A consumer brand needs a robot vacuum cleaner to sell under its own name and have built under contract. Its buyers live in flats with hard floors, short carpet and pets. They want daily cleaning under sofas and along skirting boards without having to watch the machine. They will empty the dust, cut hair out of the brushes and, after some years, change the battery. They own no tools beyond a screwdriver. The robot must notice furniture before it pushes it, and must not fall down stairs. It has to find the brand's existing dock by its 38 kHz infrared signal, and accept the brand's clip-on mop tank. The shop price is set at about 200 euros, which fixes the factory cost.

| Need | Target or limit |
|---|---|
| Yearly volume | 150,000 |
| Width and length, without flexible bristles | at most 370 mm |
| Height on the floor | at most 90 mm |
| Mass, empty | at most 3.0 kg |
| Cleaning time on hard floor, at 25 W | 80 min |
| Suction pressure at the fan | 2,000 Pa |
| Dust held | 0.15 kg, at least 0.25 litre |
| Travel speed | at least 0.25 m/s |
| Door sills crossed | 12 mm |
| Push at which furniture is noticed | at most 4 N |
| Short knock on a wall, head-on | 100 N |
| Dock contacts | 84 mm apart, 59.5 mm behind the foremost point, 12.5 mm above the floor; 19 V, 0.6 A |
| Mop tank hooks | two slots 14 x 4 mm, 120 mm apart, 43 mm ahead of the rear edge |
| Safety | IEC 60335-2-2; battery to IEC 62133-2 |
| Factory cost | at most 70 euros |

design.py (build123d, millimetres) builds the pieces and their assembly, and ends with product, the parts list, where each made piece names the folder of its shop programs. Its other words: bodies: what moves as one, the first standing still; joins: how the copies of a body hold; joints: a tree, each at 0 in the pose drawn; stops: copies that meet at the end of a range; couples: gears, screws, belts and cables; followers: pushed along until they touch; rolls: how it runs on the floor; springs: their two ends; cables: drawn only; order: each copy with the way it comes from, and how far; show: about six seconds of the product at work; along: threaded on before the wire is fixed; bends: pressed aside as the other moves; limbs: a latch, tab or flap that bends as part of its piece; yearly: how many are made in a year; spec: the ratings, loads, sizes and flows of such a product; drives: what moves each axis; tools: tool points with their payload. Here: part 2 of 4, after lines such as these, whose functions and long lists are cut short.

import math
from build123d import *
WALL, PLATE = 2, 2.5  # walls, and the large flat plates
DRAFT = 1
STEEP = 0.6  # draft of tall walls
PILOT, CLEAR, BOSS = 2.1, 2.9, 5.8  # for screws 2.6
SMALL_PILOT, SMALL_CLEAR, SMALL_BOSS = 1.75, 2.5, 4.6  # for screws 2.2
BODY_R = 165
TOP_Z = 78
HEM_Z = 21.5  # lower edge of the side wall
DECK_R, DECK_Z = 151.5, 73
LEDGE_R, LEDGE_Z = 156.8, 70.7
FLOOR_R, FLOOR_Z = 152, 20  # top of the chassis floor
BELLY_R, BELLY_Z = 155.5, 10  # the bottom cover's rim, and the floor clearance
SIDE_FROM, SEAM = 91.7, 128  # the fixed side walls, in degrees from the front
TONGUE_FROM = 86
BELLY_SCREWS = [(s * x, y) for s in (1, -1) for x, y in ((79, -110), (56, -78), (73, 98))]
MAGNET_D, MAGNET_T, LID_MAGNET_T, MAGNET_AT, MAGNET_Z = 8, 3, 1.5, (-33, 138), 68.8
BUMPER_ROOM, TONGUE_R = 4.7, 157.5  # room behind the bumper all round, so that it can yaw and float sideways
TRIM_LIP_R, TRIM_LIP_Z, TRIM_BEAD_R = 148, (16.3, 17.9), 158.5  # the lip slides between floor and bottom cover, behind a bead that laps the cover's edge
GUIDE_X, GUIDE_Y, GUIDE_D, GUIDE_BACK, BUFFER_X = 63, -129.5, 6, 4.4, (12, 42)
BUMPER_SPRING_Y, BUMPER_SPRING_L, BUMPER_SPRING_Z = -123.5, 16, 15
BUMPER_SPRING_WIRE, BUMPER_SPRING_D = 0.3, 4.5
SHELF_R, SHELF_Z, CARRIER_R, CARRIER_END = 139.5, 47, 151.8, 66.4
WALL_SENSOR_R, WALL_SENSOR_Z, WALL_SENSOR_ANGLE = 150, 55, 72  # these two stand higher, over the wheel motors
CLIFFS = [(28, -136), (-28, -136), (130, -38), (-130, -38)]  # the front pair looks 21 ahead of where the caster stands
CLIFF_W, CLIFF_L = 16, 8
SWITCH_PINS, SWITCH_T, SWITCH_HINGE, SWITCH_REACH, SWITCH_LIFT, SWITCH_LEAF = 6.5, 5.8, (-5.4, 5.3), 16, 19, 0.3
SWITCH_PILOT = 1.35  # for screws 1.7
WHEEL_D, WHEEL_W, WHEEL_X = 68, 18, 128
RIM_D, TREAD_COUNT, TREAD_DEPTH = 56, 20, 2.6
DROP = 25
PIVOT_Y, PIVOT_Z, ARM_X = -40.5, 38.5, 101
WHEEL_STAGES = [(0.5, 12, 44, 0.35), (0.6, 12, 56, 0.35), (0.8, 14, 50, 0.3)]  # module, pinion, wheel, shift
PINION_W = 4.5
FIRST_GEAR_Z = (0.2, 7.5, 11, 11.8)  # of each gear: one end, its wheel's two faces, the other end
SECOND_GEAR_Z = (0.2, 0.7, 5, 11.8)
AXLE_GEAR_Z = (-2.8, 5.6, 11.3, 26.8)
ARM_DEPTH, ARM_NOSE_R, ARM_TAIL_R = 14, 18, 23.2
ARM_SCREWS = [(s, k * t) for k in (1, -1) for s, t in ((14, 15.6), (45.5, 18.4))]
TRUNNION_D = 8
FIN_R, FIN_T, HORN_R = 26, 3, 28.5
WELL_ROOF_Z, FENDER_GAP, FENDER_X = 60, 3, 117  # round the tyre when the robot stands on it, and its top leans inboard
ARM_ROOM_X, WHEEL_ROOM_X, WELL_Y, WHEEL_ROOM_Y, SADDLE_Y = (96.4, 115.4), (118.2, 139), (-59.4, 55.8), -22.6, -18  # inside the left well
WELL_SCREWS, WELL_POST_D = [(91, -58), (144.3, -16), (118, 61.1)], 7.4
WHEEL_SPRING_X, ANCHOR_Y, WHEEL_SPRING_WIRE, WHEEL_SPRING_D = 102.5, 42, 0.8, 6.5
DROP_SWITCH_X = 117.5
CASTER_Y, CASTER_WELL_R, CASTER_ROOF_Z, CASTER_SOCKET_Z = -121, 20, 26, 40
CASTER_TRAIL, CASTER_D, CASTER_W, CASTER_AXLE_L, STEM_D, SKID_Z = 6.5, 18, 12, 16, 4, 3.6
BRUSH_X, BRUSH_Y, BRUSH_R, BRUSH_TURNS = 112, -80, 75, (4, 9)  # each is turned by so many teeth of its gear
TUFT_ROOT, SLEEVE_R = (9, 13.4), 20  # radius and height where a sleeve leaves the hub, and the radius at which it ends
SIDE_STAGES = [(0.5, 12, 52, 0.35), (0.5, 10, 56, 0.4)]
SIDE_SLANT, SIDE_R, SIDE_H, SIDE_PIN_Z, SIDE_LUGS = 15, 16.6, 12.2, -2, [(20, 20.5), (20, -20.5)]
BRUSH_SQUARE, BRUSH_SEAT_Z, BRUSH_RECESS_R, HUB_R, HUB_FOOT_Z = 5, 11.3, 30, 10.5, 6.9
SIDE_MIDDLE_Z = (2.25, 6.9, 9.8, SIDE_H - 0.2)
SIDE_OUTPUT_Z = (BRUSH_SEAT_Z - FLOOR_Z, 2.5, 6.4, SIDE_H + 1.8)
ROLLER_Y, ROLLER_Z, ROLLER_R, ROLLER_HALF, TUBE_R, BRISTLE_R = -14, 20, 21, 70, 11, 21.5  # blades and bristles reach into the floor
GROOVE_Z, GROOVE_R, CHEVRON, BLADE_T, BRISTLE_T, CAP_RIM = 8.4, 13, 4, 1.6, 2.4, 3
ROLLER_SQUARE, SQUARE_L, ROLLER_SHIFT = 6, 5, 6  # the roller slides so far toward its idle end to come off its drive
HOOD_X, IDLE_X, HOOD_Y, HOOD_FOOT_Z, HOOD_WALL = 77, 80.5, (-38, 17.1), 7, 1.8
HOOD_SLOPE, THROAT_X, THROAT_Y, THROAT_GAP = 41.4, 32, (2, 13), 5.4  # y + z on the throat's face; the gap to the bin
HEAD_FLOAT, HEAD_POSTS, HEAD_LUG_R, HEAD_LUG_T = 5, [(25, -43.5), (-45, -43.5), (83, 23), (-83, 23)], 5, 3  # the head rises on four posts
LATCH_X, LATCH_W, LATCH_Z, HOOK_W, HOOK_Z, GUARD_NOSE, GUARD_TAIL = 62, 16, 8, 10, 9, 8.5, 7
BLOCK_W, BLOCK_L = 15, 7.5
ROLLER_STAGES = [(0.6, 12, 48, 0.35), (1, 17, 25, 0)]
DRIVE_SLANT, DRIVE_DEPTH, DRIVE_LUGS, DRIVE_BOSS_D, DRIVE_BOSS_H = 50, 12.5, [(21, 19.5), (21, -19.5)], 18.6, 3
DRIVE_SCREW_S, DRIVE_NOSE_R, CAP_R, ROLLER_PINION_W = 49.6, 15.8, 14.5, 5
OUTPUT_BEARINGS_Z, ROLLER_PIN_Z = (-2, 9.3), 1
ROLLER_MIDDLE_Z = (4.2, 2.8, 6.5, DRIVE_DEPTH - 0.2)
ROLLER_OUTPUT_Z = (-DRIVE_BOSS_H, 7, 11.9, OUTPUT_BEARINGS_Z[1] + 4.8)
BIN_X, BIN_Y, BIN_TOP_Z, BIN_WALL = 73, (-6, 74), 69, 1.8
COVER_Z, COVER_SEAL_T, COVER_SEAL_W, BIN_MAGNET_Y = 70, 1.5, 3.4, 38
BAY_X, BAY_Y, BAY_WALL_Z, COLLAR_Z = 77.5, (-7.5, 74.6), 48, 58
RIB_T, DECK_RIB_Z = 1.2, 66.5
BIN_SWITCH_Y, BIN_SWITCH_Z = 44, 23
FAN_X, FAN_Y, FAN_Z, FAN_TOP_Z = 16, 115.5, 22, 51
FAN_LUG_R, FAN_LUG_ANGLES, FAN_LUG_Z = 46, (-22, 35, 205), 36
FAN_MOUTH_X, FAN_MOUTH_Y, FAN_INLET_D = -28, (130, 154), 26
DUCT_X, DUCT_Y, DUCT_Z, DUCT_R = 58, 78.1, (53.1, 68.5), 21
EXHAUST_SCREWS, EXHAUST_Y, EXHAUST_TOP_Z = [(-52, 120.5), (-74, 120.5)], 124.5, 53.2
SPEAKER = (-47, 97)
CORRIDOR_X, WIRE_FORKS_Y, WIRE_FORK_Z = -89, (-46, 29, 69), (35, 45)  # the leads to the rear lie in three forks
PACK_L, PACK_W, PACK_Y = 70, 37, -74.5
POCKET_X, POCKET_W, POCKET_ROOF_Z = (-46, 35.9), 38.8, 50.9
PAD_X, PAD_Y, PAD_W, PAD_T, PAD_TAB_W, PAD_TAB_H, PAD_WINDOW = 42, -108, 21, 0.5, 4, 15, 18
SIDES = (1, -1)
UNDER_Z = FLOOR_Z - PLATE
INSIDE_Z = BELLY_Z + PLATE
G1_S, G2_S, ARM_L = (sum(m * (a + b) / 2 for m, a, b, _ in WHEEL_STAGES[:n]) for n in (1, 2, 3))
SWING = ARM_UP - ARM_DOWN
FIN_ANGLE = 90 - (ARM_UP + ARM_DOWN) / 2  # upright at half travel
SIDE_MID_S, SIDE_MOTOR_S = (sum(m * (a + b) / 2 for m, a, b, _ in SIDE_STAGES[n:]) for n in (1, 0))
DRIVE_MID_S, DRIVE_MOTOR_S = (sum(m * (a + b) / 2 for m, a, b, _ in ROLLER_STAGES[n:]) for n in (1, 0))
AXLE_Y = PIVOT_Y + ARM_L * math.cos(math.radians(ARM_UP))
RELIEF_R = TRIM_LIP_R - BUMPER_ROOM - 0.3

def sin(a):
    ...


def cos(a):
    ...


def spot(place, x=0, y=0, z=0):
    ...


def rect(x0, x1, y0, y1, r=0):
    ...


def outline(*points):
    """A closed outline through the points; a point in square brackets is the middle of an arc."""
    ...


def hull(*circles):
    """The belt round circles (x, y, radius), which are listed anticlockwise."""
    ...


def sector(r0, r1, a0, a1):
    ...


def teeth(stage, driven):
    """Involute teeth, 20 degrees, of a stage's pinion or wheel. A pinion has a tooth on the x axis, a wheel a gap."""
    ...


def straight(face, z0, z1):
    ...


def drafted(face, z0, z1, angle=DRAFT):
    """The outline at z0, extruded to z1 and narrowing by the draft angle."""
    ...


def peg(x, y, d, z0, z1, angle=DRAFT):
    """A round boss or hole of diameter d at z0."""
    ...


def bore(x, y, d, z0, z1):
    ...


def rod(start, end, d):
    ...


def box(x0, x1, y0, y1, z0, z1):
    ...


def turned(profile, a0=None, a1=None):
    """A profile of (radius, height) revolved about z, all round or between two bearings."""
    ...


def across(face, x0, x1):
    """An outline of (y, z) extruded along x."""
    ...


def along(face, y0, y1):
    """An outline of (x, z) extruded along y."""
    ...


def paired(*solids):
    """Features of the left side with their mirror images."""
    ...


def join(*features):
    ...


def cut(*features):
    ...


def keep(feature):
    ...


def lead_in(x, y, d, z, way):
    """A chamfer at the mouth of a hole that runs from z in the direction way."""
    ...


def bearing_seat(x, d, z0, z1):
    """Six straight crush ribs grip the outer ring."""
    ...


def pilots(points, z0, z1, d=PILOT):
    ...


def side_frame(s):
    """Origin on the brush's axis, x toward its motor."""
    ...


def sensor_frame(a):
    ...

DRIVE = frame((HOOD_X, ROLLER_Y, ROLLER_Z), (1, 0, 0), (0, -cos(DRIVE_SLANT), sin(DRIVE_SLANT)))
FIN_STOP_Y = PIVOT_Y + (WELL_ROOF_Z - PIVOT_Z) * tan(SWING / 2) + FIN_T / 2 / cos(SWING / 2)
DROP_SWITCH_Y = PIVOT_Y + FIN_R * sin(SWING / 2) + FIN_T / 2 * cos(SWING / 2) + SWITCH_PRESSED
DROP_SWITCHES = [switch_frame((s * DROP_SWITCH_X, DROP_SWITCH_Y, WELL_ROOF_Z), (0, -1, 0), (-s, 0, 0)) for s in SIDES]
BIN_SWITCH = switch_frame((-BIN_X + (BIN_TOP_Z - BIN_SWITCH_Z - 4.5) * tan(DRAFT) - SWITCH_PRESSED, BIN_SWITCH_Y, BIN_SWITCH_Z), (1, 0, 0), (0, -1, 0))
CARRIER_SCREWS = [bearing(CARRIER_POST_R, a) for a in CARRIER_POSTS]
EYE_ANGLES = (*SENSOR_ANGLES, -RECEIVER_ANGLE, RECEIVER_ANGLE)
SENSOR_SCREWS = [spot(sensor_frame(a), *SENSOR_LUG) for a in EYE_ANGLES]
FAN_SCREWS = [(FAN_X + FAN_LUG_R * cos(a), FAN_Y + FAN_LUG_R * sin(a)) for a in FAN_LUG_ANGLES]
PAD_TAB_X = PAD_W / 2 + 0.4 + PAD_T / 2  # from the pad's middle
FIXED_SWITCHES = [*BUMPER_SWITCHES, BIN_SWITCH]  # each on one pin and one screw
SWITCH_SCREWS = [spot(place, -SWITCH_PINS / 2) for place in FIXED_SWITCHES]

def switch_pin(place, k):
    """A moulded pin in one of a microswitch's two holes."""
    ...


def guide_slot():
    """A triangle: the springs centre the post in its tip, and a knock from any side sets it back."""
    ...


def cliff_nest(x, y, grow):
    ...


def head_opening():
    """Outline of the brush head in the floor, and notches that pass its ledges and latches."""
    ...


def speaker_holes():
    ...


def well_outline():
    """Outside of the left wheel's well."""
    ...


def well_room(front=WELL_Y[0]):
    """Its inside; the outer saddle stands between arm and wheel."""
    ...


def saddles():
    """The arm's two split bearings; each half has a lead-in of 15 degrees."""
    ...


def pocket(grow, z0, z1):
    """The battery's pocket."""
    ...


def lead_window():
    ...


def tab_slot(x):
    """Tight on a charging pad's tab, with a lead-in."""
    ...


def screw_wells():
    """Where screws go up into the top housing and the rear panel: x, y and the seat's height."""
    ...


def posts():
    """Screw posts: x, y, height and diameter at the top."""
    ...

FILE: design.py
def make_chassis():
    low, hem = INSIDE_Z + 0.2, [(150, UNDER_Z), (159.5, UNDER_Z), (164.5, HEM_Z - 1), (164.6, HEM_Z), (161, HEM_Z), (159, FLOOR_Z), (150, FLOOR_Z)]
    with BuildPart() as chassis:
        with Locations((0, 0, FLOOR_Z - PLATE / 2)):
            Cylinder(FLOOR_R, PLATE)
        # The rear hem, with a lip that centres the side walls
        join(turned(hem, SIDE_FROM, 360 - SIDE_FROM), straight(sector(150, 159, TONGUE_FROM, 360 - TONGUE_FROM), UNDER_Z, FLOOR_Z),
             turned([(161.1, HEM_Z - 0.5), (162.8, HEM_Z - 0.5), (162.8, HEM_Z + 1.5), (162.3, HEM_Z + 2.5), (161.2, HEM_Z + 2.5)], SIDE_FROM + 1.5, 358.5 - SIDE_FROM))
        # The floor is thinner where the trim's lip and ears slide under it
        ears = paired(box(GUIDE_X - 11, GUIDE_X + 13, -150, BUMPER_SPRING_Y + BUMPER_ROOM + 0.6, UNDER_Z, TRIM_LIP_Z[1] + 0.3))
        cut(straight(sector(RELIEF_R, 160, -82, 82), UNDER_Z, TRIM_LIP_Z[1] + 0.3), *ears)
        # Wheel wells, battery pocket, caster well and the bin's bay
        bay = drafted(rect(-BIN_X - 2.6, BIN_X + 2.6, 27, BIN_Y[1] + 1.6, 3), FLOOR_Z, BAY_WALL_Z, STEEP) - drafted(rect(-BIN_X + 0.6, BIN_X - 0.6, 20, BIN_Y[1] - 0.6), FLOOR_Z, DUCT_Z[0], -DRAFT)
        join(*paired(drafted(well_outline(), FLOOR_Z, PIVOT_Z, STEEP)), bay,
             pocket(1.9, FLOOR_Z, POCKET_ROOF_Z + WALL), pocket(1.9, FLOOR_Z, low),
             peg(0, CASTER_Y, 2 * CASTER_WELL_R + 4, FLOOR_Z, CASTER_ROOF_Z + WALL), peg(0, CASTER_Y, 2 * CASTER_WELL_R + 4, FLOOR_Z, low),
             peg(0, CASTER_Y, 8.6, CASTER_ROOF_Z, CASTER_SOCKET_Z))
        # Posts and bosses
        join(*[peg(x, y, d, z, FLOOR_Z - 1, -STEEP) for x, y, z, d in posts()],
             *[peg(x, y, 9.2, z + 1, FLOOR_Z - 1, -STEEP) for x, y, z in screw_wells()],
             *[peg(x, y, 5, FAN_LUG_Z - 2, FAN_LUG_Z + 3, 0.5) for x, y in FAN_SCREWS],
             *[peg(x, y, BOSS, FLOOR_Z - 1, FLOOR_Z + 6.5) for x, y in BELLY_SCREWS],
             *[peg(x, y, BOSS, UNDER_Z + 1, low + 0.4) for x, y in EXHAUST_SCREWS],
             peg(*SPEAKER, 31, FLOOR_Z, FLOOR_Z + 3), peg(0, BIN_MAGNET_Y, MAGNET_D + 3, UNDER_Z, FLOOR_Z - MAGNET_T - 1.8))
        # Ribs across the floor, and the sill under the fan's mouth
        join(*paired(drafted(rect(BIN_X + 2, 95, 29, 30.3), FLOOR_Z, FLOOR_Z + 10, STEEP), drafted(rect(POCKET_X[1] + 14, 68, -70, -68.7), FLOOR_Z, FLOOR_Z + 6, STEEP),
                     drafted(rect(BIN_X + 2, 144, 69, 70.3), FLOOR_Z, FLOOR_Z + 6, STEEP)),
             drafted(rect(FAN_MOUTH_X + 2, FAN_MOUTH_X + 4, FAN_MOUTH_Y[0], FAN_MOUTH_Y[1]), FLOOR_Z, FAN_Z + 9.5, STEEP))
        join(*paired(*[drafted(rect(x, x + RIB_T, 27.5, 78), UNDER_Z, low) for x in (15, 45, 75)]), *[drafted(rect(-90, 90, y, y + RIB_T), UNDER_Z, low) for y in (40, 57, 74)])
        # Forks for the leads
        for y in WIRE_FORKS_Y:
            fork = drafted(rect(CORRIDOR_X - 5.5, CORRIDOR_X + 4.5, y - 0.2, y + 1.5), FLOOR_Z, WIRE_FORK_Z[1], 0.5)
            join(fork - drafted(rect(CORRIDOR_X - 1.6, CORRIDOR_X + 1.6, y - 2, y + 3), WIRE_FORK_Z[0], WIRE_FORK_Z[1] + 1, -DRAFT))
        # Under the floor: nests for cliff sensors and bumper springs, ribs behind the charging pads
        spring_y = (BUMPER_SPRING_Y + BUMPER_ROOM + 0.6, BUMPER_SPRING_Y + BUMPER_SPRING_L)
        join(*[drafted(cliff_nest(x, y, 1.7), UNDER_Z + 1, low + 0.5) for x, y in CLIFFS],
             *paired(drafted(rect(GUIDE_X - 6.2, GUIDE_X + 6.2, spring_y[0], spring_y[1] + 1.8), UNDER_Z, low),
                     *[drafted(rect(PAD_X - 8, PAD_X + 8, y - 0.7, y + 0.7), UNDER_Z, INSIDE_Z + PAD_T) for y in (PAD_Y - 9.7, PAD_Y, PAD_Y + 9.7)]))
        for x, y in CLIFFS:  # six crush ribs grip each sensor, and its lead leaves by a gap in the outer end
            grips = [(x + dx, y + k * (CLIFF_L / 2 + 0.5)) for dx in (-5, 5) for k in SIDES] + [(x + k * (CLIFF_W / 2 + 0.5), y + 2.5) for k in SIDES]
            nest = drafted(cliff_nest(x, y, 0.2), UNDER_Z, low, -STEEP) - [bore(*grip, 1.2, low + 1.2, UNDER_Z) for grip in grips]
            cut(nest, drafted(rect(x, x + math.copysign(CLIFF_W, x), y - 1, y + 1), UNDER_Z - 1.5, low))
        channel = Pos(GUIDE_X, 0) * outline((-4.8, spring_y[0] - 1), (4.8, spring_y[0] - 1), (2.5, spring_y[1]), (-2.5, spring_y[1]))  # it flares, as the bumper floats
        cut(*paired(drafted(channel, UNDER_Z, low - 1, -STEEP)))
        # Rooms and openings
        cut(*paired(drafted(well_room(), FLOOR_Z, PIVOT_Z + 1, -STEEP), straight(well_room(-48), UNDER_Z - 1, FLOOR_Z)),
            *[straight(face, UNDER_Z, FLOOR_Z) for face in head_opening()],
            pocket(0, low, POCKET_ROOF_Z), lead_window(), peg(0, CASTER_Y, 2 * CASTER_WELL_R, low, CASTER_ROOF_Z),
            drafted(rect(-BAY_X - 2, -BIN_X + 1.5, BIN_SWITCH_Y - 12.5, BIN_SWITCH_Y + 8), DUCT_Z[0], BIN_SWITCH_Z))
        switch_x = BIN_SWITCH.position.X
        join(peg(0, CASTER_Y, 8, CASTER_ROOF_Z + 1, CASTER_ROOF_Z - 1), drafted(rect(POCKET_X[0] + 9.2, POCKET_X[0] + 10.8, PACK_Y - 20, PACK_Y - 8), POCKET_ROOF_Z + 1, FLOOR_Z, 0.5),
             drafted(rect(switch_x - 1.3, switch_x + 1.3, BIN_SWITCH_Y - 6, BIN_SWITCH_Y + 6), FLOOR_Z, BIN_SWITCH_Z), *[switch_pin(place, 1) for place in FIXED_SWITCHES],
             *[peg(x, y, 3.8, z - SWITCH_T / 2, z - 8) for x, y, z in SWITCH_SCREWS])
        cut(*[hole for x, y, z in SWITCH_SCREWS for hole in pilots([(x, y)], z - SWITCH_T / 2, z - 8, SWITCH_PILOT)])
        cut(*paired(*saddles(), bore(BRUSH_X, BRUSH_Y, 12.3, UNDER_Z, FLOOR_Z),
                    bore(*spot(side_frame(1), SIDE_MID_S)[:2], 5.2, UNDER_Z, FLOOR_Z), straight(guide_slot(), UNDER_Z, FLOOR_Z),
                    *[slot for x in (PAD_X - PAD_TAB_X, PAD_X + PAD_TAB_X) for slot in tab_slot(x)],
                    *[straight(rect(*hole, 1), UNDER_Z, FLOOR_Z) for hole in ((39, 45, -137, -128), (140.5, 145.8, -40.5, -31.5))]),  # these pass a plug JST PHR-3
            bore(0, BIN_MAGNET_Y, MAGNET_D + 0.1, FLOOR_Z - MAGNET_T - 0.2, FLOOR_Z),
            bore(0, CASTER_Y, STEM_D + 0.15, CASTER_ROOF_Z - 1, CASTER_SOCKET_Z), lead_in(0, CASTER_Y, STEM_D + 0.15, CASTER_ROOF_Z - 1, 1),
            bore(*SPEAKER, 28.3, FLOOR_Z + 1, FLOOR_Z + 3), bore(*SPEAKER, 24, FLOOR_Z, FLOOR_Z + 1), *[bore(x, y, 2.5, UNDER_Z, FLOOR_Z) for x, y in speaker_holes()])
        # Screw holes; tall posts are cored from below
        holes = [*pilots(BELLY_SCREWS, UNDER_Z, FLOOR_Z + 5.3), *pilots(EXHAUST_SCREWS, FLOOR_Z, low)]
        for x, y, z, d in posts():
            top = z + 4.8 * ((x, y) in FAN_SCREWS)
            holes += pilots([(x, y)], top, top - 7.8)
            holes += [peg(x, y, 3, top - 9.4, UNDER_Z - 0.01, -STEEP)] if top - 9.4 > FLOOR_Z else []
        for x, y, z in screw_wells():
            holes += [peg(x, y, 6, z - WALL, UNDER_Z - 0.01, -STEEP), bore(x, y, CLEAR, z - WALL, z), peg(x, y, 6.1, z, z + 1.1, -15)]
        cut(*holes)
    return chassis.part


def wall_shelves(z0, z1):
    """The carrier's two raised ends, each with the pad that its sensor stands on."""
    pad = rect(-8.3, 8.3, -WALL_SENSOR_R - 4.8, -WALL_SENSOR_R).rotate(Axis.Z, WALL_SENSOR_ANGLE)
    return paired(straight(sector(WALL_SENSOR_R - 6, CARRIER_R, CARRIER_END + 0.05, WALL_SENSOR_ANGLE + 5.5), z0, z1), straight(pad, z0, z1))


def make_sensor_carrier():
    under = SHELF_Z - WALL
    riser = drafted(sector(WALL_SENSOR_R - 6, CARRIER_R, CARRIER_END - 0.8, CARRIER_END + 2), SHELF_Z, WALL_SENSOR_Z) - drafted(sector(130, 160, CARRIER_END, 80), SHELF_Z, WALL_SENSOR_Z - WALL)
    with BuildPart() as carrier:
        join(straight(sector(SHELF_R, CARRIER_R, -CARRIER_END, CARRIER_END), under, SHELF_Z),
             drafted(sector(CARRIER_R - WALL, CARRIER_R, -45, 45), under, FLOOR_Z, STEEP),
             *paired(riser), *wall_shelves(WALL_SENSOR_Z - WALL, WALL_SENSOR_Z),
             *[peg(x, y, SMALL_BOSS, z - WALL, z - 5.5) for x, y, z in SENSOR_SCREWS])
        # A low frame round the far end of each sensor sets its aim
        join(*[(straight(rect(-8.3, 3, -4.8, 5.8), 0, 1) - straight(rect(-7.1, 4, -3.6, 4.6), 0, 1)).moved(sensor_frame(a)) for a in EYE_ANGLES])
        # Baffles between the sensors; those near the middle stay under the lid's edge, and part the fields of the two dock receivers
        edges = [-CARRIER_END - 3, *sorted(EYE_ANGLES)[1:-1], CARRIER_END + 3]
        join(*[drafted(sector(CARRIER_R - WALL, CARRIER_R, a + 3.4, b - 3.4), SHELF_Z, 55 if abs(a + b) < 45 else LEDGE_Z - WALL, STEEP) for a, b in zip(edges, edges[1:])])
        cut(*[bore(x, y, CLEAR, under, SHELF_Z) for x, y in CARRIER_SCREWS], *[hole for x, y, z in SENSOR_SCREWS for hole in pilots([(x, y)], z, z - 5.5, SMALL_PILOT)])
    return carrier.part


# Wheel modules


def fin_outline(r0, r1):
    return rect(r0, r1, -FIN_T / 2, FIN_T / 2).rotate(Axis.Z, FIN_ANGLE)


def arm_outline(grow=0):
    return hull((0, 0, ARM_NOSE_R + grow), (ARM_L, 0, ARM_TAIL_R + grow))


def make_left_arm_case():
    floor = ARM_DEPTH - WALL
    with BuildPart() as case:
        # Gear case, motor sleeve that is the outer trunnion, and bearing boss
        join(drafted(arm_outline(0.2), 0, ARM_DEPTH, 0.75), peg(0, 0, 2 * ARM_NOSE_R, ARM_DEPTH, ARM_DEPTH + 3, 0.75), peg(ARM_L, 0, 20, ARM_DEPTH, floor + 6.5),
             peg(G2_S, 0, 6, ARM_DEPTH, ARM_DEPTH + 3.2))
        # The fin ends the drop and works the switch; the spring hooks on its horn
        horn = outline((FIN_R - 1, -1.5), (HORN_R + 2.6, -1.5), (HORN_R + 2.6, 2.3), (HORN_R + 1.2, 2.3), (HORN_R + 0.5, 1), (HORN_R - 0.5, 1), (HORN_R - 1.2, 1.5), (FIN_R - 1, 1.5))
        join(drafted(fin_outline(ARM_NOSE_R - 1.5, FIN_R), 0, ARM_DEPTH, STEEP), straight(horn.rotate(Axis.Z, FIN_ANGLE), 0, 3))
        cut(drafted(arm_outline(-1.7), 0, floor, 0.75), peg(0, 0, 32.5, ARM_DEPTH + 3, ARM_DEPTH))
        join(*[peg(s, t, SMALL_BOSS, 0, floor + 1, -0.75) for s, t in ARM_SCREWS])
        cut(bore(0, 0, 6.6, floor, ARM_DEPTH), *[bore(0, k * 8.5, 2.8, floor, ARM_DEPTH) for k in SIDES],
            bore(G1_S, 0, 2.05, floor, ARM_DEPTH), bore(G2_S, 0, 3.05, floor, ARM_DEPTH + 2.05),
            *bearing_seat(ARM_L, 16, floor, floor + 5), bore(ARM_L, 0, 13.6, floor, floor + 7),  # seat of a bearing 688
            *pilots(ARM_SCREWS, 0, 8, SMALL_PILOT))
    return case.part


def make_right_arm_case():
    with BuildPart() as case:
        add(make_left_arm_case().mirror(Plane.XZ))
    return case.part


def make_arm_cover():
    with BuildPart() as cover:
        extrude(arm_outline(0.2), -WALL)
        # Inner trunnion with its shoulder; seats of pins and output shaft; pilots that centre it in the case
        join(peg(0, 0, 11, -WALL, -4.5), bore(0, 0, TRUNNION_D, -4.5, -7), peg(G1_S, 0, 5, -WALL, -3.4), peg(G2_S, 0, 6, -WALL, -3.4), peg(ARM_L, 0, 10, -WALL, -4.2))
        join(*[straight(sector(r - 3.3, r - 1.85, a - 50, a + 50).moved(Pos(s, 0)), 0, 1.5) for s, r, a in ((0, ARM_NOSE_R, 270), (ARM_L, ARM_TAIL_R, 90))])
        cut(peg(0, 0, 4.6, 0, -5.4), bore(G1_S, 0, 2.05, 0, -2.3), bore(G2_S, 0, 3.05, 0, -2.3), bore(ARM_L, 0, 6.15, 0, -3.1), lead_in(ARM_L, 0, 6.15, 0, -1),
            *[bore(s, t, SMALL_CLEAR, 0, -WALL) for s, t in ARM_SCREWS])
    return cover.part


def gear_dish(stage, hub_d, z0, z1):
    """Cores a wheel out between hub and rim."""
    return bore(0, 0, stage[0] * (stage[2] - 2.5 - 2 * stage[3]) - 3.6, z0, z1) - bore(0, 0, hub_d, z0, z1)


def flatted(d, z0, z1):
    """A length of a motor's shaft, with its flat."""
    return bore(0, 0, d, z0, z1) - box(0.35 * d, d, -d, d, z0, z1)


def make_motor_pinion():
    with BuildPart() as pinion:
        extrude(teeth(WHEEL_STAGES[0], False), PINION_W)
        cut(flatted(1.94, 0, PINION_W))  # tight on a shaft of 2
    return pinion.part


def make_first_wheel_gear():
    foot, low, high, top = FIRST_GEAR_Z
    with BuildPart() as gear:
        join(straight(teeth(WHEEL_STAGES[1], False), foot, low), straight(teeth(WHEEL_STAGES[0], True), low, high), bore(0, 0, 5, high, top))
        cut(gear_dish(WHEEL_STAGES[0], 5, low + 1.8, high), bore(0, 0, 2.1, foot, top))
    return gear.part


def make_second_wheel_gear():
    foot, low, high, top = SECOND_GEAR_Z
    with BuildPart() as gear:
        join(bore(0, 0, 7, foot, low), straight(teeth(WHEEL_STAGES[1], True), low, high), straight(teeth(WHEEL_STAGES[2], False), high, top))
        cut(gear_dish(WHEEL_STAGES[1], 7, low, high - 2), bore(0, 0, 3.1, foot, top))
    return gear.part


def axle_flats(grow, z0, z1):
    """Two flats, 6 across, on the axle of 8."""
    return peg(0, 0, 7.8 + 2 * grow, z0, z1, 0.5) & drafted(rect(-3 - grow, 3 + grow, -6, 6), z0, z1, 0.5)


def make_axle_gear():
    (foot, low, high, top), seat, flats = AXLE_GEAR_Z, ARM_DEPTH - WALL, ARM_DEPTH + 3  # a bearing 688 sits between seat and flats
    with BuildPart() as gear:
        join(bore(0, 0, 6, foot, 0.2), peg(0, 0, 8.6, low, 0.2), straight(teeth(WHEEL_STAGES[2], True), low, high),
             bore(0, 0, 10, high, seat), bore(0, 0, 8.02, seat, flats), axle_flats(0, flats, top))
        cut(gear_dish(WHEEL_STAGES[2], 8.6, low, high - 2.8), peg(0, 0, 3.6, foot, flats), *pilots([(0, 0)], top, flats + 1.5))
    return gear.part


def rim_outline():
    """The wheel's rim with six keys that drive the tyre."""
    with BuildSketch() as sketch:
        Circle(RIM_D / 2)
        with PolarLocations(RIM_D / 2, 6):
            Rectangle(2, 3)
    return sketch.face()


def make_wheel():
    with BuildPart() as wheel:
        join(drafted(rim_outline(), 0, WHEEL_W, 0.5))
        cut(peg(0, 0, RIM_D - 4, 0, WHEEL_W - WALL))
        # Hub and spokes
        join(peg(0, 0, 10.2, -1, -0.4, -DRAFT), peg(0, 0, 11, -0.4, WHEEL_W - 1, -DRAFT).rotate(Axis.Z, 30),
             *[drafted(rect(4.5, RIM_D / 2 - 1.2, -0.7, 0.7), WHEEL_W - 1, 3, 0.5).rotate(Axis.Z, 30 + 60 * k) for k in range(6)])
        cut(axle_flats(0.05, -1, 9), bore(0, 0, CLEAR, 9, 11), peg(0, 0, 7, WHEEL_W, 11))
    return wheel.part


def make_tyre():
    r = WHEEL_D / 2
    with BuildPart() as tyre:
        with BuildSketch(Plane.XZ):
            add(outline((0, 0), (r - 0.7, 0), (r - 0.15, 0.7), (r, WHEEL_W / 2), (r - 0.15, WHEEL_W - 0.7), (r - 0.7, WHEEL_W), (0, WHEEL_W)))
        revolve(axis=Axis.Z)
        # Two staggered rows of tread blocks
        groove = outline((r - TREAD_DEPTH, -1.6), (r + 1, -2.5), (r + 1, 2.5), (r - TREAD_DEPTH, 1.6))
        cut(*[drafted(groove, z, WHEEL_W / 2).rotate(Axis.Z, (k + half) * 360 / TREAD_COUNT) for k in range(TREAD_COUNT) for z, half in ((0, 0), (WHEEL_W, 0.5))])
        cut(drafted(rim_outline(), 0, WHEEL_W, 0.5))
    return tyre.part


def fender(grow):
    """Round the tyre, where it runs when the arm is up."""
    return rod((90, AXLE_Y, WHEEL_D / 2), (150, AXLE_Y, WHEEL_D / 2), WHEEL_D + 2 * (FENDER_GAP + grow))


def housing_rooms(grow=0):
    """Inside of the left wheel housing: over the arm, over the wheel, and between them."""
    (x0, x1), (x2, x3), (front, rear), roof, g = ARM_ROOM_X, WHEEL_ROOM_X, WELL_Y, WELL_ROOF_Z - 1.8 + grow, grow + 0.2
    return [drafted(rect(x0 - g, x1 + g, front - g, rear + g), PIVOT_Z, roof, STEEP),
            drafted(rect(FENDER_X - g, x3 + g, SADDLE_Y - grow, rear + g), PIVOT_Z, TOP_Z, STEEP) & fender(grow),
            drafted(rect(x1 - 3, x2 + 3, SADDLE_Y - grow, rear + g), PIVOT_Z, roof, STEEP) & fender(grow)]


def crown_window():
    """Over the top of the tyre the deck is the fender."""
    return box(FENDER_X + 0.1, WHEEL_ROOM_X[1] - 0.1, AXLE_Y - 12, AXLE_Y + 12, WELL_ROOF_Z, DECK_Z)


def switch_shelf(z0, z1):
    return box(WHEEL_ROOM_X[0] - 2, DROP_SWITCH_X + 6, DROP_SWITCH_Y - 3.5, DROP_SWITCH_Y + 2, z0, z1)


def housing_core():
    """All that lies under the middle of the left wheel housing's walls."""
    return [*[room & box(0, BODY_R, -BODY_R, BODY_R, 0, DECK_Z - WALL - 1) for room in housing_rooms(0.9)], *saddles(), anchor_window(), switch_shelf(PIVOT_Z, WELL_ROOF_Z - 0.9)]


def anchor_window():
    return box(WHEEL_SPRING_X - 1.5, WHEEL_SPRING_X + 1.5, ANCHOR_Y + 3, ANCHOR_Y + 5, WELL_ROOF_Z - 3, 68)


def make_left_wheel_housing():
    (x0, x1), (x2, x3), (front, rear) = ARM_ROOM_X, WHEEL_ROOM_X, WELL_Y
    with BuildPart() as housing:
        join(drafted(rect(x0 - 2.2, x2 - 0.2, front - 2.1, rear + 2.1), PIVOT_Z, WELL_ROOF_Z, STEEP),
             drafted(rect(FENDER_X - 2.2, x3 + 2.1, SADDLE_Y - 1.8, rear + 2.1), PIVOT_Z, DECK_Z - WALL - 0.2, STEEP) & fender(1.8),
             box(x2 + 1.3, x3 + 2, WHEEL_ROOM_Y - 1.4, SADDLE_Y - 0.2, PIVOT_Z, PIVOT_Z + WALL),
             drafted(rect(x2 - 2, x2 + 0.1, DROP_SWITCH_Y - 3.5, DROP_SWITCH_Y + 2), WELL_ROOF_Z, PIVOT_Z, STEEP),  # under the switch's shelf
             *[peg(x, y, WELL_POST_D, PIVOT_Z, PIVOT_Z + WALL) for x, y in WELL_SCREWS])
        cut(*housing_rooms(), crown_window())
        # The arm rests against this rib when the robot stands on its wheels
        roof = WELL_ROOF_Z - 1.8
        join(box(ARM_X - 1, ARM_X + 6, AXLE_Y - 3, AXLE_Y + 3, WHEEL_D / 2 + ARM_TAIL_R + 0.2, roof + 0.5))
        cut(*saddles(), box(ARM_X - 0.8, x1 - 0.1, 2 * PIVOT_Y - FIN_STOP_Y - 0.8, FIN_STOP_Y, roof - 0.5, WELL_ROOF_Z),
            *[bore(x, y, CLEAR, PIVOT_Z, PIVOT_Z + WALL) for x, y in WELL_SCREWS], anchor_window())
        # The spring's anchor, and the switch's shelf and pins
        hook = outline((ANCHOR_Y - 0.2, WELL_ROOF_Z - 1), (ANCHOR_Y + 3, WELL_ROOF_Z - 1), (ANCHOR_Y + 3, 68), (ANCHOR_Y + 4.6, 68), (ANCHOR_Y + 4.2, 69.8), (ANCHOR_Y, 69.8))
        gusset = outline((ANCHOR_Y - 16, WELL_ROOF_Z - 0.5), (ANCHOR_Y + 1, WELL_ROOF_Z - 0.5), (ANCHOR_Y + 1, WELL_ROOF_Z + 2.7), (ANCHOR_Y - 4, WELL_ROOF_Z + 2.7))
        join(across(hook, WHEEL_SPRING_X - 1.5, WHEEL_SPRING_X + 1.5), across(gusset, WHEEL_SPRING_X - 1, WHEEL_SPRING_X + 1),
             drafted(rect(WHEEL_SPRING_X - 4, WHEEL_SPRING_X + 4, ANCHOR_Y + 0.2, ANCHOR_Y + 2.7), WELL_ROOF_Z - 0.5, WELL_ROOF_Z + 4.8),
             switch_shelf(roof, WELL_ROOF_Z), *[switch_pin(DROP_SWITCHES[0], k) for k in SIDES])
    return housing.part


def make_right_wheel_housing():
    with BuildPart() as housing:
        add(make_left_wheel_housing().mirror(Plane.YZ))
    return housing.part


def coil(wire, outer, length):
    with BuildPart() as spring:
        with BuildSketch():
            Circle(outer / 2)
            Circle(outer / 2 - wire, mode=Mode.SUBTRACT)
        extrude(amount=length)
    return spring.part


WHEEL_SPRING_Z = PIVOT_Z + HORN_R * cos(SWING / 2)
WHEEL_SPRING_Y = PIVOT_Y + (HORN_R + 2.6) * sin(SWING / 2) + FIN_T / 2
WHEEL_SPRING_L = round(ANCHOR_Y - 0.15 - WHEEL_SPRING_Y, 1)


def make_wheel_spring():
    return coil(WHEEL_SPRING_WIRE, WHEEL_SPRING_D, WHEEL_SPRING_L)


def make_bumper_spring():
    return coil(BUMPER_SPRING_WIRE, BUMPER_SPRING_D, BUMPER_SPRING_L)


# Caster

FORK_TOP_Z, FORK_SKIRT_Z, STEM_SEAT_Z = CASTER_ROOF_Z - 1.05, 12, 19.8
FINGER_Y, FINGER_ROOT, FINGER_SLIT = (-2.8, -1.1), 4, 1  # the fork's spring fingers, from the axle


def make_caster_fork():
    r, axle = CASTER_WELL_R - 1.3, (CASTER_TRAIL, CASTER_D / 2)
    with BuildPart() as fork:
        join(peg(0, 0, 2 * r, FORK_SKIRT_Z, FORK_TOP_Z))
        cut(peg(0, 0, 2 * r - 3.6, FORK_SKIRT_Z, FORK_TOP_Z - WALL))
        # The cheeks are skids, which lift the roller onto a sill
        side = across(outline((-20, FORK_TOP_Z - 1), (-20, FORK_SKIRT_Z), (-15, FORK_SKIRT_Z), (axle[0] - 7.5, SKID_Z), (axle[0] + 1.5, SKID_Z),
                              (axle[0] + 7.5, FORK_SKIRT_Z), (20, FORK_SKIRT_Z), (20, FORK_TOP_Z - 1)), 0, 20)
        cheek = drafted(rect(CASTER_W / 2 + 0.1, CASTER_W / 2 + 3.5, -20, 20), FORK_TOP_Z, 0, 0.5) & side & bore(0, 0, 2 * r - 2, 0, FORK_TOP_Z)
        join(*paired(cheek), peg(0, 0, 8, FORK_TOP_Z - 1, STEM_SEAT_Z))
        # The axle snaps into two blind slots, so that the roller can be prised out to clear hair
        slot = Pos(*axle) * outline((-1.6, -6), (1.6, -6), (0.85, -1.6), (0.85, -0.6), (1.03, 0), [0, 1.03], (-1.03, 0), (-0.85, -0.6), (-0.85, -1.6))
        cut(bore(0, 0, STEM_D - 0.05, STEM_SEAT_Z, FORK_TOP_Z), across(slot, -CASTER_AXLE_L / 2 - 0.1, CASTER_AXLE_L / 2 + 0.1))
        # Two slits free each slot's front lip as a spring finger; the floor's load stays on the roof and the solid rear lip
        (back, face), crown = FINGER_Y, FINGER_ROOT + FINGER_SLIT / 2
        inner = outline((-1.6, -6), (0.3, -6), (0.2, 0), (face + FINGER_SLIT, 1), (face + FINGER_SLIT - 0.03, FINGER_ROOT), [face + FINGER_SLIT / 2, crown],
                        (face + 0.03, FINGER_ROOT), (face, 0), (-0.85, -0.6), (-0.85, -1.6))
        outer = outline((back - 3 * FINGER_SLIT, -6), (back + 0.1, -6), (back, FINGER_ROOT), [back - FINGER_SLIT / 2, crown - 0.05], (back - FINGER_SLIT, FINGER_ROOT))
        cut(*[across(Pos(*axle) * slit, -CASTER_W, CASTER_W) for slit in (inner, outer)])
    return fork.part


def make_caster_roller():
    r, half = CASTER_D / 2, CASTER_W / 2
    with BuildPart() as roller:
        with BuildSketch(Plane.XZ):
            add(outline((1.06, -half), (2.8, -half), (2.9, -1), (5.4, -1), (5.5, 0.4 - half), (r - 1.6, 0.4 - half), [r, 0], (r - 1.6, half - 0.4), (5.5, half - 0.4), (5.4, 1), (2.9, 1), (2.8, half), (1.06, half)))
        revolve(axis=Axis.Z)
    return roller.part


STEM_L, STEM_HEAD, STEM_GROOVE_Z = CASTER_SOCKET_Z + 3 - STEM_SEAT_Z, (6.5, 1.3), CASTER_SOCKET_Z + 0.15 - STEM_SEAT_Z
STEM_GROOVE = (3.2, 0.65)  # for an E-clip DIN 6799, 3.2


def stem_profile():
    r, (head_d, head_h) = STEM_D / 2, STEM_HEAD
    return [(0, -head_h), (head_d / 2 - 0.3, -head_h), (head_d / 2, 0.3 - head_h), (head_d / 2, 0), (r, 0), (r, STEM_L - 0.4), (r - 0.4, STEM_L), (0, STEM_L)]


def make_caster_stem():
    groove_d, groove_w = STEM_GROOVE
    with BuildPart() as stem:
        with BuildSketch(Plane.XZ):
            add(outline(*stem_profile()))
            add(rect(groove_d / 2, STEM_D, STEM_GROOVE_Z, STEM_GROOVE_Z + groove_w), mode=Mode.SUBTRACT)
        revolve(axis=Axis.Z)
    return stem.part


# Side brushes


def side_outline(grow=0):
    return hull((0, 0, SIDE_R + grow), (SIDE_MOTOR_S, 0, SIDE_R + grow))


def side_lugs(z0, z1):
    return [straight(hull((s, t, 3.1), (s, math.copysign(SIDE_R + 1.6, t), 3)), z0, z1) for s, t in SIDE_LUGS]


def make_side_gear_case():
    with BuildPart() as case:
        join(drafted(side_outline(), SIDE_H, 0, STEEP), peg(0, 0, 12, 0, -3.1), peg(SIDE_MID_S, 0, 4.8, 0, -3.1), *side_lugs(SIDE_H - 1.8, SIDE_H))
        cut(drafted(side_outline(-1.5), SIDE_H, 1.8, STEEP))
        join(peg(0, 0, 10, 1, 2.1), peg(SIDE_MID_S, 0, 4, 1, 2.1))
        cut(bore(0, 0, 7.15, -4, 3), lead_in(0, 0, 7.15, 2.1, -1), bore(SIDE_MID_S, 0, 2.05, SIDE_PIN_Z, 3), *[bore(s, t, CLEAR, 0, SIDE_H) for s, t in SIDE_LUGS])
    return case.part


def make_side_gear_lid():
    with BuildPart() as lid:
        extrude(side_outline(), WALL)
        join(*side_lugs(0, WALL), straight(side_outline(-1.65), 0, -1.3) - straight(side_outline(-2.9), 0, -1.3))
        cut(bore(0, 0, 4.15, 0, WALL), lead_in(0, 0, 4.15, 0, 1), bore(SIDE_MID_S, 0, 2.05, 0, WALL), bore(SIDE_MOTOR_S, 0, 6.6, 0, WALL),
            *[bore(SIDE_MOTOR_S, k * 8.5, 2.8, 0, WALL) for k in SIDES], *[bore(s, t, CLEAR, 0, WALL) for s, t in SIDE_LUGS])
    return lid.part


def make_side_middle_gear():
    foot, low, high, top = SIDE_MIDDLE_Z
    with BuildPart() as gear:
        join(straight(teeth(SIDE_STAGES[1], False), foot, low), straight(teeth(SIDE_STAGES[0], True), low, high), bore(0, 0, 4.8, high, top))
        cut(gear_dish(SIDE_STAGES[0], 4.8, low + 1.6, high), bore(0, 0, 2.1, foot, top))
    return gear.part


def brush_square(grow, z0, z1):
    half = BRUSH_SQUARE / 2 + grow
    return drafted(rect(-half, half, -half, half, 0.8), z0, z1, 0.5)

def make_side_output_gear():
    foot, low, high, top = SIDE_OUTPUT_Z
    with BuildPart() as gear:
        join(brush_square(0, -3.4, foot), bore(0, 0, 7, -3.4, low - 0.3), bore(0, 0, 9, low - 0.3, low), straight(teeth(SIDE_STAGES[1], True), low, high), peg(0, 0, 4.1, high, top, 0.5))
        cut(gear_dish(SIDE_STAGES[1], 4.1, low + 1.9, high), *pilots([(0, 0)], foot, foot + 10, SMALL_PILOT))
    return gear.part


def tuft_z(r):
    """Height of a tuft's middle line. It runs straight on from its sleeve, and is bent flat when the robot stands on its wheels."""
    r0, z0 = TUFT_ROOT
    return z0 + (0.9 - DROP - z0) * (r - r0) / (BRUSH_R - r0)


def make_tuft():
    line, root = [(r, tuft_z(r)) for r in (TUFT_ROOT[0] + 2, BRUSH_R)], SLEEVE_R + 5
    with BuildPart() as tuft:
        join(along(outline(*[(r, z + 1) for r, z in line], *[(r, z - 0.9) for r, z in line[::-1]]), -5, 5))
        keep(straight(outline((0, -1.6), (root, -1.6), (BRUSH_R - 18, -2.2), (BRUSH_R, -4), (BRUSH_R, 4), (BRUSH_R - 18, 2.2), (root, 1.6), (0, 1.6)), -DROP, FLOOR_Z))
        cut(*[straight(outline((BRUSH_R - 18, k * 1.1 - 0.05), (BRUSH_R + 1, k * 2.1 - 0.3), (BRUSH_R + 1, k * 2.1 + 0.3), (BRUSH_R - 18, k * 1.1 + 0.05)), -DROP - 1, FLOOR_Z) for k in (-1, 0, 1)])
    return tuft.part


def make_brush_hub():
    (r0, z0), shoulder, top = TUFT_ROOT, 12.3, FLOOR_Z - 3.4
    tuft = make_tuft()
    with BuildPart() as hub:
        with BuildSketch(Plane.XZ):
            add(outline((0, HUB_FOOT_Z), (5.5, HUB_FOOT_Z), [8.9, 8.9], (HUB_R, shoulder), (HUB_R - 0.2, top), (8.4, top), (8.2, shoulder), (6.4, 10.2), (5, 10.2), (4.8, top), (0, top)))
        revolve(axis=Axis.Z)
        sleeve = rod((r0, 0, z0), (SLEEVE_R + 3, 0, tuft_z(SLEEVE_R + 3)), 5.4) & bore(0, 0, 2 * SLEEVE_R, 0, FLOOR_Z)
        join(*[sleeve.rotate(Axis.Z, 120 * k) for k in range(3)])
        cut(brush_square(0.06, top, BRUSH_SEAT_Z), bore(0, 0, SMALL_CLEAR, HUB_FOOT_Z, top), peg(0, 0, 4.8, HUB_FOOT_Z, BRUSH_SEAT_Z - 1.8), *[tuft.rotate(Axis.Z, 120 * k) for k in range(3)])
    return hub.part


# Brush head


def hood_section(inset=0):
    """Across the brush housing: round over the roller, with a 45 degree face for the throat."""
    (y0, y1), slope = HOOD_Y, HOOD_SLOPE - inset * math.sqrt(2)
    r, foot = ROLLER_Y - y0 - inset, 0.15 if inset == 0 else -0.15
    return outline((y0 + inset + foot, HOOD_FOOT_Z), (y0 + inset, ROLLER_Z), [ROLLER_Y - r * cos(45), ROLLER_Z + r * sin(45)], (ROLLER_Y, ROLLER_Z + r), (slope - ROLLER_Z - r, ROLLER_Z + r),
                   (y1 - inset - 0.1, slope - y1 + inset + 0.1), (y1 - inset, ROLLER_Z), (y1 - inset - foot, HOOD_FOOT_Z))


def end_notches():
    """Open below: for the idle end's block, and for the gear case's boss."""
    half, r = BLOCK_W / 2 + 0.1, DRIVE_BOSS_D / 2 + 0.1
    return [across(outline((ROLLER_Y - half - 0.25, 0), (ROLLER_Y + half + 0.25, 0), (ROLLER_Y + half, ROLLER_Z + half), (ROLLER_Y - half, ROLLER_Z + half)), -IDLE_X - 1, -IDLE_X + 4),
            across(outline((ROLLER_Y - r - 0.25, 0), (ROLLER_Y + r + 0.25, 0), (ROLLER_Y + r, ROLLER_Z), [ROLLER_Y, ROLLER_Z + r], (ROLLER_Y - r, ROLLER_Z)), HOOD_X - 4, HOOD_X)]


def drive_pilots(length=7):
    return [bore(s, t, PILOT, -length, 0).moved(DRIVE) for s, t in DRIVE_LUGS]


def hook_zone():
    """Over the left ledge, on which the guard's front hangs."""
    return drafted(rect(LATCH_X - HOOK_W / 2, LATCH_X + HOOK_W / 2, HOOD_Y[0] - 6, HOOD_Y[0] + 1), HOOD_FOOT_Z, FLOOR_Z + 1, -STEEP)


def latch_zone():
    return drafted(rect(LATCH_X - LATCH_W / 2, LATCH_X + LATCH_W / 2, HOOD_Y[1] - 2, HOOD_Y[1] + 12), FLOOR_Z + 3, HOOD_FOOT_Z - WALL, STEEP)


def make_brush_housing():
    (y0, y1), foot = HOOD_Y, HOOD_FOOT_Z
    (_, front_y, front_z), (_, top_y, top_z) = (spot(DRIVE, *lug) for lug in DRIVE_LUGS)
    with BuildPart() as housing:
        join(across(hood_section(), -IDLE_X, HOOD_X + 1))
        # Bosses for the gear case
        join(drafted(rect(HOOD_X - 8.5, HOOD_X + 1, front_y - 2.8, y0 + 1.5), FLOOR_Z, front_z + 2.8), drafted(rect(HOOD_X - 8.5, HOOD_X + 1, top_y - 2.9, top_y + 2.9), ROLLER_Z + 22, top_z + 2.8))
        keep(along(outline((0.15 - IDLE_X, foot), (HOOD_X, foot), (HOOD_X, 60), (0.45 - IDLE_X, 60), (-IDLE_X, ROLLER_Z)), -60, 30))
        # Lugs that slide on the chassis's posts; the head's weight keeps it down. The rear pair wraps the corners, and bears the push that snaps the guard on
        for x, y in HEAD_POSTS:
            root = (math.copysign(HOOD_X - 1, x), y1 + 0.5, 4.5) if y > 0 else (x, y0 - 2.5, 4)
            join(straight(hull((x, y, HEAD_LUG_R), root), FLOOR_Z, FLOOR_Z + HEAD_LUG_T))
        # Two ledges in front for the guard's hooks
        ledge = Pos(y0, 0) * outline((0.9, foot), (0.9, FLOOR_Z), (0, FLOOR_Z), (-0.15, HOOK_Z), (-2.2, HOOK_Z), (-2.2, foot))
        join(*paired(across(ledge, 0, HOOD_X) & drafted(rect(LATCH_X - HOOK_W / 2, LATCH_X + HOOK_W / 2, y0 - 6, y0 + 2), foot, FLOOR_Z, STEEP)))
        # Two latches behind, with square catches; a thumb presses each tab forward with 7 N
        low, root = foot - 1.8, FLOOR_Z + 2.2
        latch = Pos(y1, 0) * outline((-1, root - 1.7), (2, root - 1.7), (2.15, low), (2.9, low), (4.3, LATCH_Z - 0.5), (4.3, LATCH_Z), (3.35, LATCH_Z), (3.2, root), (-1, root))
        tab = Pos(y1, 0) * outline((2.5, low), (6.5, low), (7.5, low + 0.7), (7.4, low + 4.6), (6, low + 4.6), (5.9, LATCH_Z), (2.5, LATCH_Z))
        join(*paired(across(latch, 0, HOOD_X) & latch_zone(), across(tab, 0, HOOD_X) & drafted(rect(LATCH_X - 4, LATCH_X + 4, y1, y1 + 9), low, FLOOR_Z)))
        cut(across(hood_section(HOOD_WALL), -IDLE_X, HOOD_X) & drafted(rect(HOOD_WALL - IDLE_X, HOOD_X - HOOD_WALL, -60, 30), foot, 60, STEEP))
        cut(*end_notches(), drafted(rect(-THROAT_X, THROAT_X, *THROAT_Y, 2), 50, FLOOR_Z + 2, STEEP), *drive_pilots(), *[bore(x, y, BOSS + 0.6, FLOOR_Z, FLOOR_Z + HEAD_LUG_T) for x, y in HEAD_POSTS])
    return housing.part


def guard_windows():
    """The steel that forms the undersides of hooks and lugs rises through these."""
    y0, y1 = HOOD_Y
    return paired(drafted(rect(LATCH_X - HOOK_W / 2 - 0.3, LATCH_X + HOOK_W / 2 + 0.3, y0 - 2.4, y0 - 0.1), HOOK_Z + 0.05, 0, -DRAFT),
                  drafted(rect(LATCH_X - LATCH_W / 2 - 0.2, LATCH_X + LATCH_W / 2 + 0.2, y1 + 0.6, y1 + 12), LATCH_Z + 0.05, 0, -DRAFT))


def make_guard():
    (y0, y1), top, low = HOOD_Y, HOOD_FOOT_Z, HOOD_FOOT_Z - WALL
    nose, tail, block_x = y0 - GUARD_NOSE, y1 + GUARD_TAIL, -ROLLER_HALF - 3 - BLOCK_L
    with BuildPart() as guard:
        # Its nose rises to the belly, so that a rug or a sill lifts the head
        section = outline((nose, BELLY_Z + 0.3), (y0 - 1, low), (tail - 1.5, low), (tail, low + 1), (tail, top), (y0 - 0.4, top), (nose + 1.3, BELLY_Z + 1.8), (nose, BELLY_Z + 1.8))
        join(across(section, -IDLE_X - 4, HOOD_X - 0.2))
        cut(straight(rect(-73, 73, ROLLER_Y - 18, ROLLER_Y + 19, 3), low, top))
        # Saddles under the roller's two ends; a wall that keeps it on its drive; ribs either side of the housing's rear wall
        saddles_ = [(-IDLE_X - 1, -IDLE_X + 1.6, BLOCK_W), (HOOD_X - 2.2, HOOD_X - 0.3, DRIVE_BOSS_D)]
        join(*[drafted(rect(x0, x1, ROLLER_Y - d / 2 + 1.7, ROLLER_Y + d / 2 - 1.7), top, ROLLER_Z - d / 2 - 0.05) for x0, x1, d in saddles_])
        wall = outline((y0 + 2, top), (y1 + 2, top), (y1 + 1, top + 3), (ROLLER_Y + 6, top + 9), (ROLLER_Y - 6, top + 9), (y0 + 3, top + 3))
        join(across(wall, -IDLE_X - 4, 0) & drafted(rect(block_x - 2.1, block_x - 0.1, y0, tail), top, ROLLER_Z, STEEP),
             drafted(rect(HOOD_WALL + 0.1 - IDLE_X, HOOD_X - HOOD_WALL - 0.1, y1 - HOOD_WALL - 1.3, y1 - HOOD_WALL + 0.1), top, top + 2, 5),
             drafted(rect(LATCH_W - LATCH_X, LATCH_X - LATCH_W, y1 - 0.05, y1 + 1.35), top, top + 2, 5))
        # Hooks in front, and a pair of lugs over each latch's catch
        hook = Pos(y0, 0) * outline((-4.8, top + 2), (-2, top), (-0.7, HOOK_Z - 1), (-0.7, HOOK_Z + 0.5), (-1.4, HOOK_Z + 2.2), (-4.7, HOOK_Z + 2.2))
        lugs = [drafted(rect(LATCH_X + k * 5, LATCH_X + k * 12, y1 + 3.45, tail - 0.4), top, LATCH_Z + 2.4) for k in SIDES]
        join(*paired(across(hook, LATCH_X - HOOK_W / 2, LATCH_X + HOOK_W / 2), *lugs))
        cut(*guard_windows())
    return guard.part


LIP_HALF, LIP_SECTION = 72, [(0, 0), (8, 0), (8, -1.2), (1.7, -1.2), (3, -5), (1.9, -5)]  # it trails on the floor


def make_floor_lip():
    with BuildPart() as lip:
        with BuildSketch(Plane.YZ):
            add(outline(*LIP_SECTION))
        extrude(amount=LIP_HALF, both=True)
    return lip.part


def vee(section, half=ROLLER_HALF):
    """A row that runs along the roller in a V; section(offset) is its outline of (y, z)."""
    return Solid.make_loft([outline(*section(CHEVRON * k)).outer_wire().moved(Plane.YZ.offset(x).location) for x, k in ((-half, 1), (0, -1), (half, 1))], ruled=True)


def row_section(t):
    """A blade or a row of bristles: upright in its groove, and leaning outward above it."""
    def section(y):
        bend, tip = GROOVE_R + 0.1, BRISTLE_R + 0.5
        return [(y - t / 2, GROOVE_Z), (y + t / 2, GROOVE_Z), (y + t / 2, bend), (2.2 * y + t / 2, tip), (2.2 * y - t / 2, tip), (y - t / 2, bend)]
    return section


def tube_bores():
    return paired(Solid.make_cone(7.5, 6.85, ROLLER_HALF, Plane((ROLLER_HALF, 0, 0), z_dir=(-1, 0, 0))))


def chevron(half):
    return outline(*[(x, y * CHEVRON + way * half) for way in SIDES for x, y in ((-ROLLER_HALF, 1), (0, -1), (ROLLER_HALF, 1))[::way]])


def make_roller_tube():
    rows = list(enumerate((BRISTLE_T, BLADE_T) * 2))
    with BuildPart() as tube:
        Cylinder(TUBE_R, 2 * ROLLER_HALF, rotation=(0, 90, 0))
        # Each row stands in a deep groove between two lips
        for k, t in rows:
            half = t / 2 + 1.3
            join(vee(lambda y: [(y - half, GROOVE_Z - 0.5), (y + half, GROOVE_Z - 0.5), (y + half - 0.1, GROOVE_R + 1), (y - half + 0.1, GROOVE_R + 1)]).rotate(Axis.X, 90 * k))
        keep(rod((-ROLLER_HALF, 0, 0), (ROLLER_HALF, 0, 0), 2 * GROOVE_R))
        join(peg(0, 1.5, 3, TUBE_R - 1, GROOVE_R))  # land for the gate
        cut(*tube_bores(), *[drafted(chevron(t / 2 + 0.02), GROOVE_Z, GROOVE_R + 1, -STEEP).rotate(Axis.X, 90 * k) for k, t in rows])
    return tube.part


def row_room(r):
    """A row ends in two tongues, which lie under the caps' rims."""
    ends, rims = ROLLER_HALF - 0.2, ROLLER_HALF - CAP_RIM - 0.2
    return rod((-ends, 0, 0), (ends, 0, 0), 2 * GROOVE_R) + rod((-rims, 0, 0), (rims, 0, 0), 2 * r)


def make_roller_blade():
    with BuildPart() as blade:
        join(vee(row_section(BLADE_T)))
        keep(row_room(ROLLER_R))
    return blade.part


def make_bristle_row():
    with BuildPart() as row:
        join(vee(row_section(BRISTLE_T)))
        keep(row_room(BRISTLE_R))
        cut(*[box(x - 0.5, x + 0.5, -15, 15, GROOVE_R + 0.5, 25) for x in range(10 - ROLLER_HALF, ROLLER_HALF - 5, 6)])
    return row.part


def roller_cap():
    """Flange, rim and hollow plug, common to both ends."""
    return turned([(0, 2), (CAP_R - 0.05, 2), (CAP_R, 0), (CAP_R - 0.05, -CAP_RIM), (GROOVE_R + 0.3, -CAP_RIM), (GROOVE_R + 0.05, 0), (7.47, 0), (7.42, -5.5), (6.9, -6), (5.8, -6), (5.7, 0), (0, 0)])


def roller_square(grow, z0, z1, angle=0.5):
    half = ROLLER_SQUARE / 2 + grow
    return drafted(rect(-half, half, -half, half, 0.8), z0, z1, angle)


def make_drive_cap():
    mouth = HOOD_X - DRIVE_BOSS_H - ROLLER_HALF  # of the gear's socket
    with BuildPart() as cap:
        join(roller_cap(), peg(0, 0, 10.5, 2, mouth - 0.4, 25), roller_square(0, mouth + SQUARE_L, 2, -0.5), roller_square(0, mouth + SQUARE_L, mouth + SQUARE_L + 0.7, 30))
        cut(peg(0, 0, 2.4, 0, 7.5))
    return cap.part


def make_idle_cap():
    with BuildPart() as cap:
        join(roller_cap(), bore(0, 0, 6.8, 2, 3), bore(0, 0, 5.06, 3, 8))  # journal of a bearing 685
        chamfer(cap.edges().group_by(Axis.Z)[-1], 0.3)
        cut(peg(0, 0, 2.2, 0, 6.5))
    return cap.part


def make_bearing_block():
    half = BLOCK_W / 2
    with BuildPart() as block:
        extrude(rect(-half, half, -half, half, 3.5), BLOCK_L, taper=STEEP)
        cut(*bearing_seat(0, 11, 0, 5), peg(0, 0, 8.5, 5, 5.8, 5))  # seat of a bearing 685
    return block.part


def drive_outline(grow=0):
    middle = 17.3 + grow
    return hull((0, 0, DRIVE_NOSE_R + grow), (DRIVE_MID_S, 0, middle), (DRIVE_MOTOR_S, 0, 14.5 + grow), (DRIVE_MID_S, 0, middle))


def make_roller_gear_case():
    with BuildPart() as case:
        join(drafted(drive_outline(), DRIVE_DEPTH, 0, 0.75), peg(0, 0, DRIVE_BOSS_D, 0, -DRIVE_BOSS_H), *[drafted(hull((s, t, 3.1), (s, t * 0.85, 3)), DRIVE_DEPTH, 0, 0.75) for s, t in DRIVE_LUGS])
        cut(drafted(drive_outline(-1.7), DRIVE_DEPTH, WALL, 0.75))
        join(peg(DRIVE_SCREW_S, 0, BOSS, DRIVE_DEPTH, 1, -0.75), peg(DRIVE_MID_S, 0, 6, 1, ROLLER_MIDDLE_Z[0] - 0.15))
        # Seat of a sealed bearing 6700, behind a lip that keeps hair off it
        cut(*[tool.mirror(Plane.XY) for tool in bearing_seat(0, 15, -WALL, -OUTPUT_BEARINGS_Z[0])], bore(0, 0, 12.4, -DRIVE_BOSS_H, 0))
        cut(bore(DRIVE_MID_S, 0, 3.05, ROLLER_PIN_Z, DRIVE_DEPTH), bore(DRIVE_MOTOR_S, 0, 10.1, 0, WALL), *[bore(DRIVE_MOTOR_S, k * 8, 2.8, 0, WALL) for k in SIDES],
            *[peg(s, t, CLEAR + 0.2, DRIVE_DEPTH, 0, STEEP) for s, t in DRIVE_LUGS], *pilots([(DRIVE_SCREW_S, 0)], DRIVE_DEPTH, 4))
    return case.part


def make_roller_gear_cover():
    mouth, top = OUTPUT_BEARINGS_Z[1] - DRIVE_DEPTH, 3.5
    with BuildPart() as cover:
        extrude(drive_outline(), 1.8)
        join(*[straight(hull((s, t, 3.1), (s, t * 0.85, 3)), 0, 1.8) for s, t in DRIVE_LUGS],
             *[straight(sector(11.3, 12.65, a - 25, a + 25).moved(Pos(DRIVE_MOTOR_S, 0)), 0, -1.5) for a in (35, 145)],
             peg(DRIVE_MID_S, 0, 6, 1.8, top), peg(0, 0, 14.6, 1.8, top), peg(0, 0, 14.6, 0, mouth))
        cut(*bearing_seat(0, 11, mouth, mouth + 5), bore(0, 0, 8.5, mouth, mouth + 5.4))  # seat of a bearing 685
        cut(bore(DRIVE_MID_S, 0, 3.05, 0, 2.6), lead_in(DRIVE_MID_S, 0, 3.05, 0, 1), *[bore(s, t, CLEAR, 0, 2) for s, t in [*DRIVE_LUGS, (DRIVE_SCREW_S, 0)]])
    return cover.part


def make_roller_pinion():
    with BuildPart() as pinion:
        extrude(teeth(ROLLER_STAGES[0], False), ROLLER_PINION_W)
        cut(flatted(2.24, 0, ROLLER_PINION_W))  # tight on a shaft of 2.3
    return pinion.part


def make_roller_middle_gear():
    foot, low, high, top = ROLLER_MIDDLE_Z
    with BuildPart() as gear:
        join(straight(teeth(ROLLER_STAGES[0], True), low, high), straight(teeth(ROLLER_STAGES[1], False).rotate(Axis.Z, 180), high, top))
        cut(gear_dish(ROLLER_STAGES[0], 6, low, high - 1.9), bore(0, 0, 7, low, foot), peg(0, 0, 11.2, DRIVE_DEPTH, high + 0.3) - peg(0, 0, 6.6, high + 0.3, DRIVE_DEPTH), bore(0, 0, 3.1, foot, top))
    return gear.part


def make_roller_output_gear():
    (foot, low, high, top), shoulder = ROLLER_OUTPUT_Z, OUTPUT_BEARINGS_Z[1]
    with BuildPart() as gear:
        join(straight(teeth(ROLLER_STAGES[1], True), low, high))
        cut(gear_dish(ROLLER_STAGES[1], 5, low + 1.8, high), bore(0, 0, 6, shoulder, high))
        # Journals of the bearings 6700 and 685, each with its shoulder
        join(bore(0, 0, 10.04, foot, WALL), peg(0, 0, 11.4, low, WALL), bore(0, 0, 6.8, low, shoulder), bore(0, 0, 5.04, shoulder, top))
        chamfer(gear.edges().group_by(Axis.Z)[0] + gear.edges().group_by(Axis.Z)[-1], 0.2)
        cut(roller_square(0.115, foot, low + 0.2), peg(0, 0, 2.2, low + 0.2, top - 1.5))
    return gear.part
